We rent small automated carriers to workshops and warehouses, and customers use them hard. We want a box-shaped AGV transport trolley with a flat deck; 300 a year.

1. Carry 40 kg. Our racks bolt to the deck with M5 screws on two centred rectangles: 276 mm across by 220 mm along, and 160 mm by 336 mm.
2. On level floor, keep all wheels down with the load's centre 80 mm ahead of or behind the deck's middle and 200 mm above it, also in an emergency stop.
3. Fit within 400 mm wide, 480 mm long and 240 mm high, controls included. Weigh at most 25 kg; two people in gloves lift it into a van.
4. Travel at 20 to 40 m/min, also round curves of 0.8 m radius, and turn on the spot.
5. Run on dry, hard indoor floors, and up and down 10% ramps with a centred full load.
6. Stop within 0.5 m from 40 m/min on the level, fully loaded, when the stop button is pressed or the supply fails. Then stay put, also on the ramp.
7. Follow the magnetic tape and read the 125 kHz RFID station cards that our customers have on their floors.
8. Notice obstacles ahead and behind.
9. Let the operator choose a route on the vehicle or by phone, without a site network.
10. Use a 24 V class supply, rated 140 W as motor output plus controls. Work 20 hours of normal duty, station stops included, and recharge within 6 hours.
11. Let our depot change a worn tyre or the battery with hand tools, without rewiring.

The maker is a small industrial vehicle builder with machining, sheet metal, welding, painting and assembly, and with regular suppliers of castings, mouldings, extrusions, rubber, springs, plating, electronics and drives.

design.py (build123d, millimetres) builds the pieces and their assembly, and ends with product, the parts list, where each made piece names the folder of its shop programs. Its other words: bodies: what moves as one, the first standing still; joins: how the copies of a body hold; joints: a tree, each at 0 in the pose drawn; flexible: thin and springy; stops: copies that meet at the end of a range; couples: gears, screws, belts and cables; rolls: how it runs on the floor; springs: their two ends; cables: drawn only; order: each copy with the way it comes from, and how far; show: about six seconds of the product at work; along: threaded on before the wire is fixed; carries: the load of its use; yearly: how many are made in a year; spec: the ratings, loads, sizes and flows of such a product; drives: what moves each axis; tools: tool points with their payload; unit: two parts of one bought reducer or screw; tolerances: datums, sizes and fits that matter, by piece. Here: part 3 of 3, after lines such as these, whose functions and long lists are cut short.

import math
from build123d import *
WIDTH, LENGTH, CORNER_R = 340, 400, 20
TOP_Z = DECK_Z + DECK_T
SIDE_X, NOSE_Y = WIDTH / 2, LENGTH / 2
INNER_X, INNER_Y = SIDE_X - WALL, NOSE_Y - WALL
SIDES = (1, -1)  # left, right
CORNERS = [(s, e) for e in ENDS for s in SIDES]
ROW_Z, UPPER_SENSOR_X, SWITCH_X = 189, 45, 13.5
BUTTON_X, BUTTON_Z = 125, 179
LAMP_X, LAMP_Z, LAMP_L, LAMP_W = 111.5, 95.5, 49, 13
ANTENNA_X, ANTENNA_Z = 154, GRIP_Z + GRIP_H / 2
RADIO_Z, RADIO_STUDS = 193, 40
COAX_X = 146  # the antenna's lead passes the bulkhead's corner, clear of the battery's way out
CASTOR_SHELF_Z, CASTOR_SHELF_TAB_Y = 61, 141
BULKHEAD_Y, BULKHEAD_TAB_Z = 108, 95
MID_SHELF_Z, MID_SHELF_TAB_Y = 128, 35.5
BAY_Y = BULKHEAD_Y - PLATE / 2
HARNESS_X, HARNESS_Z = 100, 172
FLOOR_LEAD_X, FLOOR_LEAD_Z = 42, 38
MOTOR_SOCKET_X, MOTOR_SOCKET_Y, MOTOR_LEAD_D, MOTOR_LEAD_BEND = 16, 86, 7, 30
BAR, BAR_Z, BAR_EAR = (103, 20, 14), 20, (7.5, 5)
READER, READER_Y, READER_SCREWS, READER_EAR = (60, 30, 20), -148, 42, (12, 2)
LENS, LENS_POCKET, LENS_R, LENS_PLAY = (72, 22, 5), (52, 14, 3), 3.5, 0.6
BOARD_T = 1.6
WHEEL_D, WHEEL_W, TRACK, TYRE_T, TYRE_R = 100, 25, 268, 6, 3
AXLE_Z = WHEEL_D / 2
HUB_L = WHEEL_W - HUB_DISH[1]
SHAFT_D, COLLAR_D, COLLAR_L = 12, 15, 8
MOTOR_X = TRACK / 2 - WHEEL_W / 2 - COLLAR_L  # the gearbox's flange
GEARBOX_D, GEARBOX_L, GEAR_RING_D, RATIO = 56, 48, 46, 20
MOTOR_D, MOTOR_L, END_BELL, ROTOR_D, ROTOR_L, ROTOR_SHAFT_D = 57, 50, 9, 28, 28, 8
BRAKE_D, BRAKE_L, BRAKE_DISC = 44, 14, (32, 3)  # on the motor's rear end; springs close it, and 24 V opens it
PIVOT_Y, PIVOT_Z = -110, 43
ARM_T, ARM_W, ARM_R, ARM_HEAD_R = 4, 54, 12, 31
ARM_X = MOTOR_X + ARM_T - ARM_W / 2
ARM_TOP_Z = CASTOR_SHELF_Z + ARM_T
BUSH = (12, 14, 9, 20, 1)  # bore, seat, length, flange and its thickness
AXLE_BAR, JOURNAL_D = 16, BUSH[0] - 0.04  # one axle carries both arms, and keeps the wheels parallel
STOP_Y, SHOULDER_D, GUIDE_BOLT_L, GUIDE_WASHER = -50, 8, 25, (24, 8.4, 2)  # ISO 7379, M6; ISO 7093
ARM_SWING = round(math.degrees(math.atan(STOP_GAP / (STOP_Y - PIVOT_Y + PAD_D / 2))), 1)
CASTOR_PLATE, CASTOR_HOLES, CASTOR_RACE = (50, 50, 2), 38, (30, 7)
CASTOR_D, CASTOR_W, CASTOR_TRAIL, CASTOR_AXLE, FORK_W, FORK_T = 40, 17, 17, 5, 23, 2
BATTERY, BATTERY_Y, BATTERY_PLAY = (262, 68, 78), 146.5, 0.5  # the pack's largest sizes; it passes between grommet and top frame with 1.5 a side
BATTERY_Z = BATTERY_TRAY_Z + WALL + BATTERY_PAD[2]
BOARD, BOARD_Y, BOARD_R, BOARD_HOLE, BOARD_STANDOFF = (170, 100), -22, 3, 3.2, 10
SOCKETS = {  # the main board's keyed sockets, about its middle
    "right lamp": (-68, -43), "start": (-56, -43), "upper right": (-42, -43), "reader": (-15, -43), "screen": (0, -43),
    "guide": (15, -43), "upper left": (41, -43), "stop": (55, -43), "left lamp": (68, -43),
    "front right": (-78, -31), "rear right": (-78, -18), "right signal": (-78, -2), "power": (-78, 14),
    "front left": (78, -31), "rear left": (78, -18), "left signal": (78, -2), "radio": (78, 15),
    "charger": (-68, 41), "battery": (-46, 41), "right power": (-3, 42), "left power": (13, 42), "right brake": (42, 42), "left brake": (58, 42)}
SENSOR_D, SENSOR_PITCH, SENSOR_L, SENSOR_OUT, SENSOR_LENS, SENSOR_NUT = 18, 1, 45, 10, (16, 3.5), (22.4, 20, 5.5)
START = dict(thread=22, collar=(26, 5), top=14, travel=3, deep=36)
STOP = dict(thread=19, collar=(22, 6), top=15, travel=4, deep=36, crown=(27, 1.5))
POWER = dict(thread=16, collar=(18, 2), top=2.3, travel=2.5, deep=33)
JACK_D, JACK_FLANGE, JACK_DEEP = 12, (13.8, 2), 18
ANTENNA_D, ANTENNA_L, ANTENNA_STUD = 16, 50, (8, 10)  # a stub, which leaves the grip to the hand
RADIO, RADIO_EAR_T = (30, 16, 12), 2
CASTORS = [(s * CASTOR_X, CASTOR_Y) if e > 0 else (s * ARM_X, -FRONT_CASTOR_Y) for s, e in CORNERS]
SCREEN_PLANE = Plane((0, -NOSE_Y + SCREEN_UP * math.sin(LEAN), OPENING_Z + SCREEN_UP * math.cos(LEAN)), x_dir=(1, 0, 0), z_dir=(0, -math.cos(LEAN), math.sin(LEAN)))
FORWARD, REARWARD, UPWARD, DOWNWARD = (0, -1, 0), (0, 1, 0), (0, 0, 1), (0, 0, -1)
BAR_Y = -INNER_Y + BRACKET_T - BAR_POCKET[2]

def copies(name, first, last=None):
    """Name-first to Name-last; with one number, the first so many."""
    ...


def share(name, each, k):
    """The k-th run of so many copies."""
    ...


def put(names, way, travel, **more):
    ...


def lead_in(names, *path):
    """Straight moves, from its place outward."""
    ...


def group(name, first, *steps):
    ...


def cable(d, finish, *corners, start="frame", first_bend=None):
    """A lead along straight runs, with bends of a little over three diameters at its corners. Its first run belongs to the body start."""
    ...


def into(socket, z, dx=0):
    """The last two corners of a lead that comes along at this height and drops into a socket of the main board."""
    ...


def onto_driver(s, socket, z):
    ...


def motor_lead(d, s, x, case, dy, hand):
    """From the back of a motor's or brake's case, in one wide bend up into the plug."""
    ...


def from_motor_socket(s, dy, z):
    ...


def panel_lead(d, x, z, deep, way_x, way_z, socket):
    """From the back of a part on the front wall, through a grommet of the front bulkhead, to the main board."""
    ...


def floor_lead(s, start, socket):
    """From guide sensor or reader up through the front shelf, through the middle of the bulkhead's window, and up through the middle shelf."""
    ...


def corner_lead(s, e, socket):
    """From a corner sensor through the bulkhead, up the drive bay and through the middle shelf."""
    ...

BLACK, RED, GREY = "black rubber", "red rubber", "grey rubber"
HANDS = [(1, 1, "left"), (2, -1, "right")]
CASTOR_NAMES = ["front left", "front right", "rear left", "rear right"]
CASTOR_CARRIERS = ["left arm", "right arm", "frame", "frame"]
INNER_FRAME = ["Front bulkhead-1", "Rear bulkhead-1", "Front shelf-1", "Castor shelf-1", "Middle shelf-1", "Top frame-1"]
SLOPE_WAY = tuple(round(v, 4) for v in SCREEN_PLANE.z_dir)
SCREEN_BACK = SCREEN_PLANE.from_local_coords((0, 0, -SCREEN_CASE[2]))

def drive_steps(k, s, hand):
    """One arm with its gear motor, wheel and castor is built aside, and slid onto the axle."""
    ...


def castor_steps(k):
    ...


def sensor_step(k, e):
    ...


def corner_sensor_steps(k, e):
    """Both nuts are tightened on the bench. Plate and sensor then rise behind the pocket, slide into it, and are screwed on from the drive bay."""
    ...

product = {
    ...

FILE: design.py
    "joins": [
        # MIG stitch welds inside, plug welds at the tabs, and two butt welds, all ground flush outside; no bead is drawn
        *[[piece, "Shell-1", "weld"] for piece in (*INNER_FRAME, "Side wall-1", "Screen hood-1", "Grip channel-1", "Bottom rail-1", *copies("Corner pocket", 4))],
        *[[piece, "Side wall-1", "weld"] for piece in (*INNER_FRAME, "Grip channel-2", "Bottom rail-2")],
        *[[piece, "Front bulkhead-1", "weld"] for piece in ("Front shelf-1", "Middle shelf-1", "Axle hanger-1", *copies("Grip channel", 2))],
        *[[piece, "Rear bulkhead-1", "weld"] for piece in ("Castor shelf-1", "Middle shelf-1", *copies("Grip channel", 2))],
        ["Axle hanger-1", "Middle shelf-1", "weld"], ["Axle hanger-1", "Front shelf-1", "weld"], ["Battery tray-1", "Castor shelf-1", "weld"],  # the tray by spot welds
        # Bushes and dowels are press fits. Studs, nuts and standoffs are clinched: the sheet flows into their grooves
        *[[part, sheet, "press"] for sheet, parts in {
            "Shell-1": copies("Lamp stud", 8) + copies("Radio stud", 2),
            "Front shelf-1": copies("Reader standoff", 2), "Castor shelf-1": copies("Castor clinch nut", 8) + copies("Strap clinch nut", 4),
            "Middle shelf-1": copies("Tray clinch nut", 4) + copies("Post stud", 2), "Top frame-1": copies("Deck clinch nut", 8),
            "Bottom rail-1": share("Rail clinch nut", 4, 1), "Bottom rail-2": share("Rail clinch nut", 4, 2),
            **{f"Corner pocket-{k}": share("Pocket clinch nut", 2, k) for k in range(1, 5)},
            "Axle hanger-1": copies("Axle clinch nut", 2), "Pivot axle-1": copies("Axle dowel", 2),
            "Left arm-1": share("Pivot bush", 2, 1), "Right arm-1": share("Pivot bush", 2, 2),
            "Electronics tray-1": copies("Board standoff", 8) + copies("Driver stud", 4)}.items() for part in parts],
        *[join for k, s, hand in HANDS for join in ([f"Tyre-{k}", f"Wheel hub-{k}", "overmould"], [f"Stop pad-{k}", f"Guide washer-{k}", "glue"], [f"Bump pad-{k}", f"{hand.title()} arm-1", "glue"])],
        *[join for k in (1, 2) for join in ([f"Motor socket-{k}", "Middle shelf-1", "snap"], [f"Motor plug-{k}", f"Motor socket-{k}", "snap"])],
        *[[f"Stop pad-{k}", f"Guide bolt-{k}", "press"] for k in (1, 2)],
        ["Touchscreen glass-1", "Touchscreen-1", "glue"], ["Screen gasket-1", "Shell-1", "glue"],
        *[join for k in (1, 2) for join in ([f"Battery pad-{k}", "Battery tray-1", "glue"], [f"Strap pad-{k}", "Battery-1", "glue"])],
    ],
    "joints": [
        # An arm rocks only where the floor is uneven: on a flat one, wheel and castor hold it level.
        *[joint for k, s, hand in HANDS for joint in (
            {"name": f"{hand} suspension", "type": "hinge", "on": "frame", "moves": f"{hand} arm", "at": [s * ARM_X, PIVOT_Y, PIVOT_Z], "axis": [1, 0, 0], "range": [-ARM_SWING, ARM_SWING]},
            {"name": f"{hand} wheel", "type": "hinge", "on": f"{hand} arm", "moves": f"{hand} wheel", "at": [s * TRACK / 2, 0, AXLE_Z], "axis": [1, 0, 0]},
            {"name": f"{hand} rotor", "type": "hinge", "on": f"{hand} arm", "moves": f"{hand} rotor", "at": [s * (MOTOR_X - GEARBOX_L - MOTOR_L / 2), 0, AXLE_Z], "axis": [1, 0, 0]})],
        *[joint for name, carrier, (x, y) in zip(CASTOR_NAMES, CASTOR_CARRIERS, CASTORS) for joint in (
            {"name": f"{name} swivel", "type": "hinge", "on": carrier, "moves": f"{name} fork", "at": [x, y, CASTOR_SHELF_Z - CASTOR_RACE[1]], "axis": [0, 0, 1]},
            {"name": f"{name} castor", "type": "hinge", "on": f"{name} fork", "moves": f"{name} castor", "at": [x, y + CASTOR_TRAIL, CASTOR_D / 2], "axis": [1, 0, 0]})],
        *[{"name": name, "type": "slide", "on": "frame", "moves": name, "at": [x, -NOSE_Y, z], "axis": [0, 1, 0], "range": [0, button["travel"]]}
          for name, button, x, z in (("start", START, -BUTTON_X, BUTTON_Z), ("stop", STOP, BUTTON_X, BUTTON_Z), ("power", POWER, SWITCH_X, ROW_Z))],
    ],
    "stops": [{"joint": f"{hand} suspension", "at": at, "between": pair} for k, s, hand in HANDS
              for at, pair in ((-ARM_SWING, [f"{hand.title()} arm-1", f"Stop pad-{k}"]), (ARM_SWING, [f"Bump pad-{k}", f"Stop post-{k}"]))],
    "springs": [{"copy": f"Suspension spring-{k}", "from": ["frame", [s * ARM_X, STOP_Y, MID_SHELF_Z]], "to": [f"{hand} arm", [s * ARM_X, STOP_Y, ARM_TOP_Z]]} for k, s, hand in HANDS],
    "couples": [{"follows": f"{hand} rotor", "drive": f"{hand} wheel", "ratio": RATIO, "between": [f"Motor rotor-{k}", f"Gearbox output-{k}"], "unit": True} for k, s, hand in HANDS],
    "drives": [{"joint": f"{hand} wheel", "by": [f"Motor stator-{k}", f"Motor rotor-{k}"], "rated": 2.5, "peak": 6, "speed": 900, "brake": True} for k, s, hand in HANDS],
    "rolls": {"along": [0, -1, 0], "wheels": [*([f"{hand} wheel", f"Tyre-{k}"] for k, s, hand in HANDS), *([f"{name} castor", f"Castor wheel-{k}"] for k, name in enumerate(CASTOR_NAMES, 1))]},
    "tools": [{"on": "Deck-1", "at": [0, 0, TOP_Z], "payload_kg": 40}],
    "carries": [{"on": ["Deck-1"], "newtons": 400}],
    # Supply rails
    #   Battery, 25.2 V, 14 A peak: two 2.5 mm2 leads to the main board's XT60 socket and its 15 A fuse.
    #   Charging, 29.4 V, 7 A: the 10 A front socket, 0.75 mm2 leads to a 9 A Mini-Fit socket of the main board, a 10 A fuse and an ideal diode (0.2 W); the controller senses it and holds the drives off.
    #   Drive rail, 25.2 V, 6 A rated and 14 A peak: the 16 A relay feeds both drivers, each set to 7 A at most and to 50 W of motor output in steady running, through XT30 sockets and 1.5 mm2 leads.
    #     The controller fills the rail through a MOSFET, a resettable 0.1 A fuse (PTC) and 47 ohms for 0.3 s at most, and reads it before it closes the relay.
    #   Control rail, 25.2 V, 0.7 A: through the power button to screen, guide sensor, lamps and the 5 V converter, and through the stop button to relay coil and brakes.
    #   5 V, 1 A: obstacle sensors, RFID reader, radio, buzzer, and the 3.3 V regulator of the controller.
    # Loads and inputs
    #   Each motor: three phases and its Hall encoder in one cable from its driver. With the brake's lead it passes the middle shelf at a keyed 10-pole plug,
    #     which is pulled from below; a wide bend follows the arm.
    #   Each brake, 24 V 3 W: a MOSFET of the main board opens it, and holds it at half the voltage. Stop button, power button, a fuse or the pack's
    #     protection lets it close: with 3 N m at each wheel the tyres stop the laden vehicle from 0.79 m/s within 0.35 m, and hold it on a 10% ramp.
    #   Each driver: speed, direction, run and tacho lines in a signal cable from the main board.
    #   Stop button: one NC contact cuts brakes, relay coil and precharge, and so the drive rail; the other opens the drivers' run line.
    #   Start button, six obstacle sensors, guide sensor, RFID reader, screen, radio and both lamps: one cable each to a named, keyed socket of the main board.
    #     5 V and signal leads end in JST XH, 25 V leads below 1 A in JST PH, and the stop circuit's in Micro-Fit, so that none fits a socket of another voltage.
    "cables": [
        *[cable(3.2, finish, (x, BATTERY_Y + 28, BATTERY_Z + BATTERY[2]), (x, BATTERY_Y + 28, HARNESS_Z), (x, BOARD_Y + SOCKETS["battery"][1] + dy, HARNESS_Z), *into("battery", HARNESS_Z, x + HARNESS_X))
          for finish, x, dy in ((BLACK, -HARNESS_X - 3.6, 10), (RED, -HARNESS_X + 3.6, 22))],
        *[lead for k, s, hand in HANDS for lead in (
            motor_lead(MOTOR_LEAD_D, s, MOTOR_X - GEARBOX_L - MOTOR_L + END_BELL / 2, MOTOR_D, 4, hand),
            motor_lead(3, s, MOTOR_X - GEARBOX_L - MOTOR_L - BRAKE_L / 2, BRAKE_D, -7, hand),
            cable(MOTOR_LEAD_D, BLACK, *from_motor_socket(s, 4, 190), *onto_driver(s, "motor", 190)),
            cable(3, BLACK, *from_motor_socket(s, -7, 174), *into(f"{hand} brake", 174)),
            cable(5, RED, *into(f"{hand} power", 182)[::-1], *onto_driver(s, "power", 182)),
            cable(4, GREY, *into(f"{hand} signal", 190)[::-1], (s * 58, 5, 190), *onto_driver(s, "signal", 190)),
            corner_lead(s, -1, f"front {hand}"), corner_lead(s, 1, f"rear {hand}"),
            panel_lead(3.5, s * UPPER_SENSOR_X, ROW_Z, SENSOR_L - SENSOR_OUT, s * 6, 0, f"upper {hand}"),
            cable(3, GREY, (s * LAMP_X, -INNER_Y + LENS[2] + BOARD_T, LAMP_Z), (s * LAMP_X, -140, LAMP_Z), (s * (HARNESS_X + 2), -140, HARNESS_Z - 4),
                  (s * (HARNESS_X + 2), -BULKHEAD_Y + 14, HARNESS_Z - 4), *into(f"{hand} lamp", HARNESS_Z - 4)))],
        panel_lead(3.5, -BUTTON_X, BUTTON_Z, START["deep"], -HARNESS_X, 3, "start"),
        panel_lead(4, BUTTON_X, BUTTON_Z, STOP["deep"], HARNESS_X, 3, "stop"),
        panel_lead(3.5, SWITCH_X, ROW_Z, POWER["deep"], 2.5, 1.5, "power"),
        panel_lead(4, -SWITCH_X, ROW_Z, JACK_DEEP, -2.5, 6, "charger"),
        cable(4, GREY, SCREEN_BACK, SCREEN_BACK - SCREEN_PLANE.z_dir * 28, (0, -138, HARNESS_Z - 5), *into("screen", HARNESS_Z - 5)),
        floor_lead(1, (FLOOR_LEAD_X, BAR_Y + BAR[2]), "guide"), floor_lead(-1, (-READER[0] / 2, READER_Y), "reader"),
        cable(3.5, GREY, (INNER_X - RADIO[2], BOARD_Y + SOCKETS["radio"][1], RADIO_Z), *into("radio", RADIO_Z)),
        cable(2.8, BLACK, (ANTENNA_X, BAY_Y + ANTENNA_STUD[1], ANTENNA_Z), (ANTENNA_X, 128, ANTENNA_Z), (COAX_X, 128, RADIO_Z),
              (COAX_X, 8, RADIO_Z), (INNER_X - RADIO[2], 8, RADIO_Z)),
    ],
    "order": [
        # The shell's studs are pressed in after its corners are rolled, on a horn anvil through the open side.
        {"put": ["Shell-1"]}, put(copies("Lamp stud", 8), FORWARD, 18), put(copies("Radio stud", 2), (1, 0, 0), 15),
        put("Screen hood-1", UPWARD, 130),
        group("front shelf", "Front shelf-1", put(copies("Reader standoff", 2), UPWARD, 30)),

        group("rear shelf", "Castor shelf-1", put(copies("Castor clinch nut", 8), UPWARD, 5), put(copies("Strap clinch nut", 4), DOWNWARD, 5), put("Battery tray-1", UPWARD, 10)),
        *[lead_in(shelf, (-2, 0, 0), (0, 0, -70)) for shelf in ("@front shelf", "@rear shelf")],
        *[step for k in range(1, 5) for step in (group(f"pocket {k}", f"Corner pocket-{k}", put(share("Pocket clinch nut", 2, k), (0, CORNERS[k - 1][1], 0), 5)), put(f"@pocket {k}", DOWNWARD, 45))],
        *[put(bulkhead, (-1, 0, 0), WIDTH + 10) for bulkhead in ("Front bulkhead-1", "Rear bulkhead-1")],
        group("middle shelf", "Middle shelf-1", put(copies("Tray clinch nut", 4), DOWNWARD, 5), put(copies("Post stud", 2), UPWARD, 15)), put("@middle shelf", (-1, 0, 0), WIDTH + 10),
        group("hanger", "Axle hanger-1", put(copies("Axle clinch nut", 2), UPWARD, 8)), put("@hanger", DOWNWARD, 110),
        put("Grip channel-1", (-1, 0, 0), WIDTH + 10), put("Grip channel-2", (-1, 0, 0), 50),
        put("Side wall-1", (-1, 0, 0), 20),
        *[step for k in (1, 2) for step in (group(f"rail {k}", f"Bottom rail-{k}", put(share("Rail clinch nut", 4, k), UPWARD, 5)), put(f"@rail {k}", DOWNWARD, 15))],
        group("top frame", "Top frame-1", put(copies("Deck clinch nut", 8), DOWNWARD, 5)), put("@top frame", UPWARD, 15),
        # The welded body is ground and powder-coated here.
        put(copies("Harness grommet", 3) + copies("Bulkhead grommet", 2), FORWARD, 10), put(["Harness grommet-4"] + copies("Bulkhead grommet", 3, 4), REARWARD, 10),
        put(copies("Shelf grommet", 8), UPWARD, 10), put(copies("Motor socket", 2), UPWARD, 20),
        *[lead_in(copies(name, count), (0, 25, 0), (0, 0, 130)) for name, count in (("Light window", 2), ("Lamp board", 2), ("Lamp nut", 8))],
        put("Screen gasket-1", SLOPE_WAY, 35), put(["Touchscreen-1", "Touchscreen glass-1"], SLOPE_WAY, 50),
        lead_in(copies("Screen clamp", 2), [-36 * v for v in SLOPE_WAY], (0, 0, 130)), put(copies("Screen screw", 4), [-v for v in SLOPE_WAY], 150),
        *[step for k in (1, 2) for step in (sensor_step(k, -1), lead_in(f"Sensor back nut-{k}", (0, 36, 0), (0, 0, 35)))],
        *[step for k, (s, e) in enumerate(CORNERS, 1) for step in corner_sensor_steps(k, e)],
        put(["Start button-1", "Start button head-1"], FORWARD, 45), put("Start button nut-1", REARWARD, 38),
        put(["Emergency stop button-1", "Emergency stop head-1"], FORWARD, 45), put("Emergency stop nut-1", REARWARD, 38),
        put(["Power button-1", "Power button cap-1"], FORWARD, 45), put("Power button nut-1", REARWARD, 35),
        put("Charging socket-1", FORWARD, 25), put("Charging socket nut-1", REARWARD, 20),
        lead_in("Antenna-1", (0, -16, 0), (35, 0, 0)), lead_in("Antenna nut-1", (0, 20, 0), (-20, 0, 0), (0, 0, 55)),
        lead_in("Radio module-1", (-25, 0, 0), (0, 0, 30)), lead_in(copies("Radio nut", 2), (-25, 0, 0), (0, 0, 30)),
        *castor_steps(3), *castor_steps(4),
        group("guide", "Guide bracket-1", put("Guide sensor-1", REARWARD, 15), put(copies("Guide sensor screw", 2), REARWARD, 15)),
        put("@guide", DOWNWARD, 60), put(copies("Bracket screw with thread lock", 4), FORWARD, 15),
        put("RFID reader-1", DOWNWARD, 25), put(copies("Reader screw", 2), DOWNWARD, 15),
        put(copies("Stop post", 2), DOWNWARD, 105), put(copies("Suspension spring", 2), DOWNWARD, 105),
        # The body lies on its back, and the drive unit goes into the open bay. For a new tyre it comes out the same way: base plate, two plugs and four screws, with deck and wiring left in place.
        group("drive unit", "Pivot axle-1", put(copies("Axle dowel", 2), UPWARD, 20), *[step for hand in HANDS for step in drive_steps(*hand)]),
        put("@drive unit", DOWNWARD, 80), put(copies("Axle screw with thread lock", 2), DOWNWARD, 35),
        *[step for k in (1, 2) for step in (group(f"stop {k}", f"Guide bolt-{k}", put(f"Guide washer-{k}", UPWARD, 40), put(f"Stop pad-{k}", UPWARD, 40)),
                                            put(f"@stop {k}", DOWNWARD, 65))],
        put(copies("Motor plug", 2), DOWNWARD, 15), put("Base plate-1", DOWNWARD, 35), put(copies("Base screw", 8), DOWNWARD, 15),
        group("electronics", "Electronics tray-1", put(copies("Board standoff", 8) + copies("Driver stud", 4), DOWNWARD, 15),
              put(copies("Motor driver", 2), UPWARD, 15), put(copies("Driver nut", 4), UPWARD, 12), put("Main board-1", UPWARD, 15), put(copies("Board screw", 8), UPWARD, 10)),
        put("@electronics", UPWARD, 85), put(copies("Tray screw with thread lock", 4), UPWARD, 15),
        put(copies("Battery pad", 2), UPWARD, 150), group("battery", "Battery-1", put(copies("Strap pad", 2), UPWARD, 10)), put("@battery", UPWARD, 150),
        put("Battery strap-1", UPWARD, 150), put(copies("Strap screw", 4), UPWARD, 15),
        put("Deck-1", UPWARD, 20), put(copies("Deck screw", 8), UPWARD, 15),
    ],
    "show": [
        {"move": {"power": POWER["travel"]}, "seconds": 0.4}, {"light": True, "seconds": 0.3},
        {"move": {"start": START["travel"]}, "seconds": 0.3}, {"move": {"start": 0}, "seconds": 0.2},
        {"move": {"roll": 600}, "seconds": 2},
        {"move": {f"{name} swivel": 180 for name in CASTOR_NAMES}, "seconds": 0.7},
        {"move": {"roll": 0}, "seconds": 2},
        {"move": {"stop": STOP["travel"]}, "seconds": 0.4},
    ],
    "tolerances": {
        "Wheel hub": {"general": "ISO 2768-mK", "datums": [[SHAFT_D, 0, 0], [-SHAFT_D / 2, 0, HUB_L / 2]], "features": [{"at": [-SHAFT_D / 2, 0, HUB_L / 2], "size": "H7", "ra": 0.8}]},
        **{f"{hand.title()} arm": {"general": "ISO 2768-mK", "features": [{"at": [s * x, 0, BUSH[1] / 2], "size": "H7"} for x in (ARM_T / 2, 1.5 * ARM_T - ARM_W)]} for k, s, hand in HANDS},
        "Pivot axle": {"general": "ISO 2768-mK", "features": [{"at": [s * ARM_X, 0, JOURNAL_D / 2], "size": "js8", "ra": 0.8} for s in SIDES]},
    },
    "spec": {"size": [WIDTH, None, TOP_Z], "grams": 20500, "volts": 24, "watts": 140, "run_hours": 20},
}
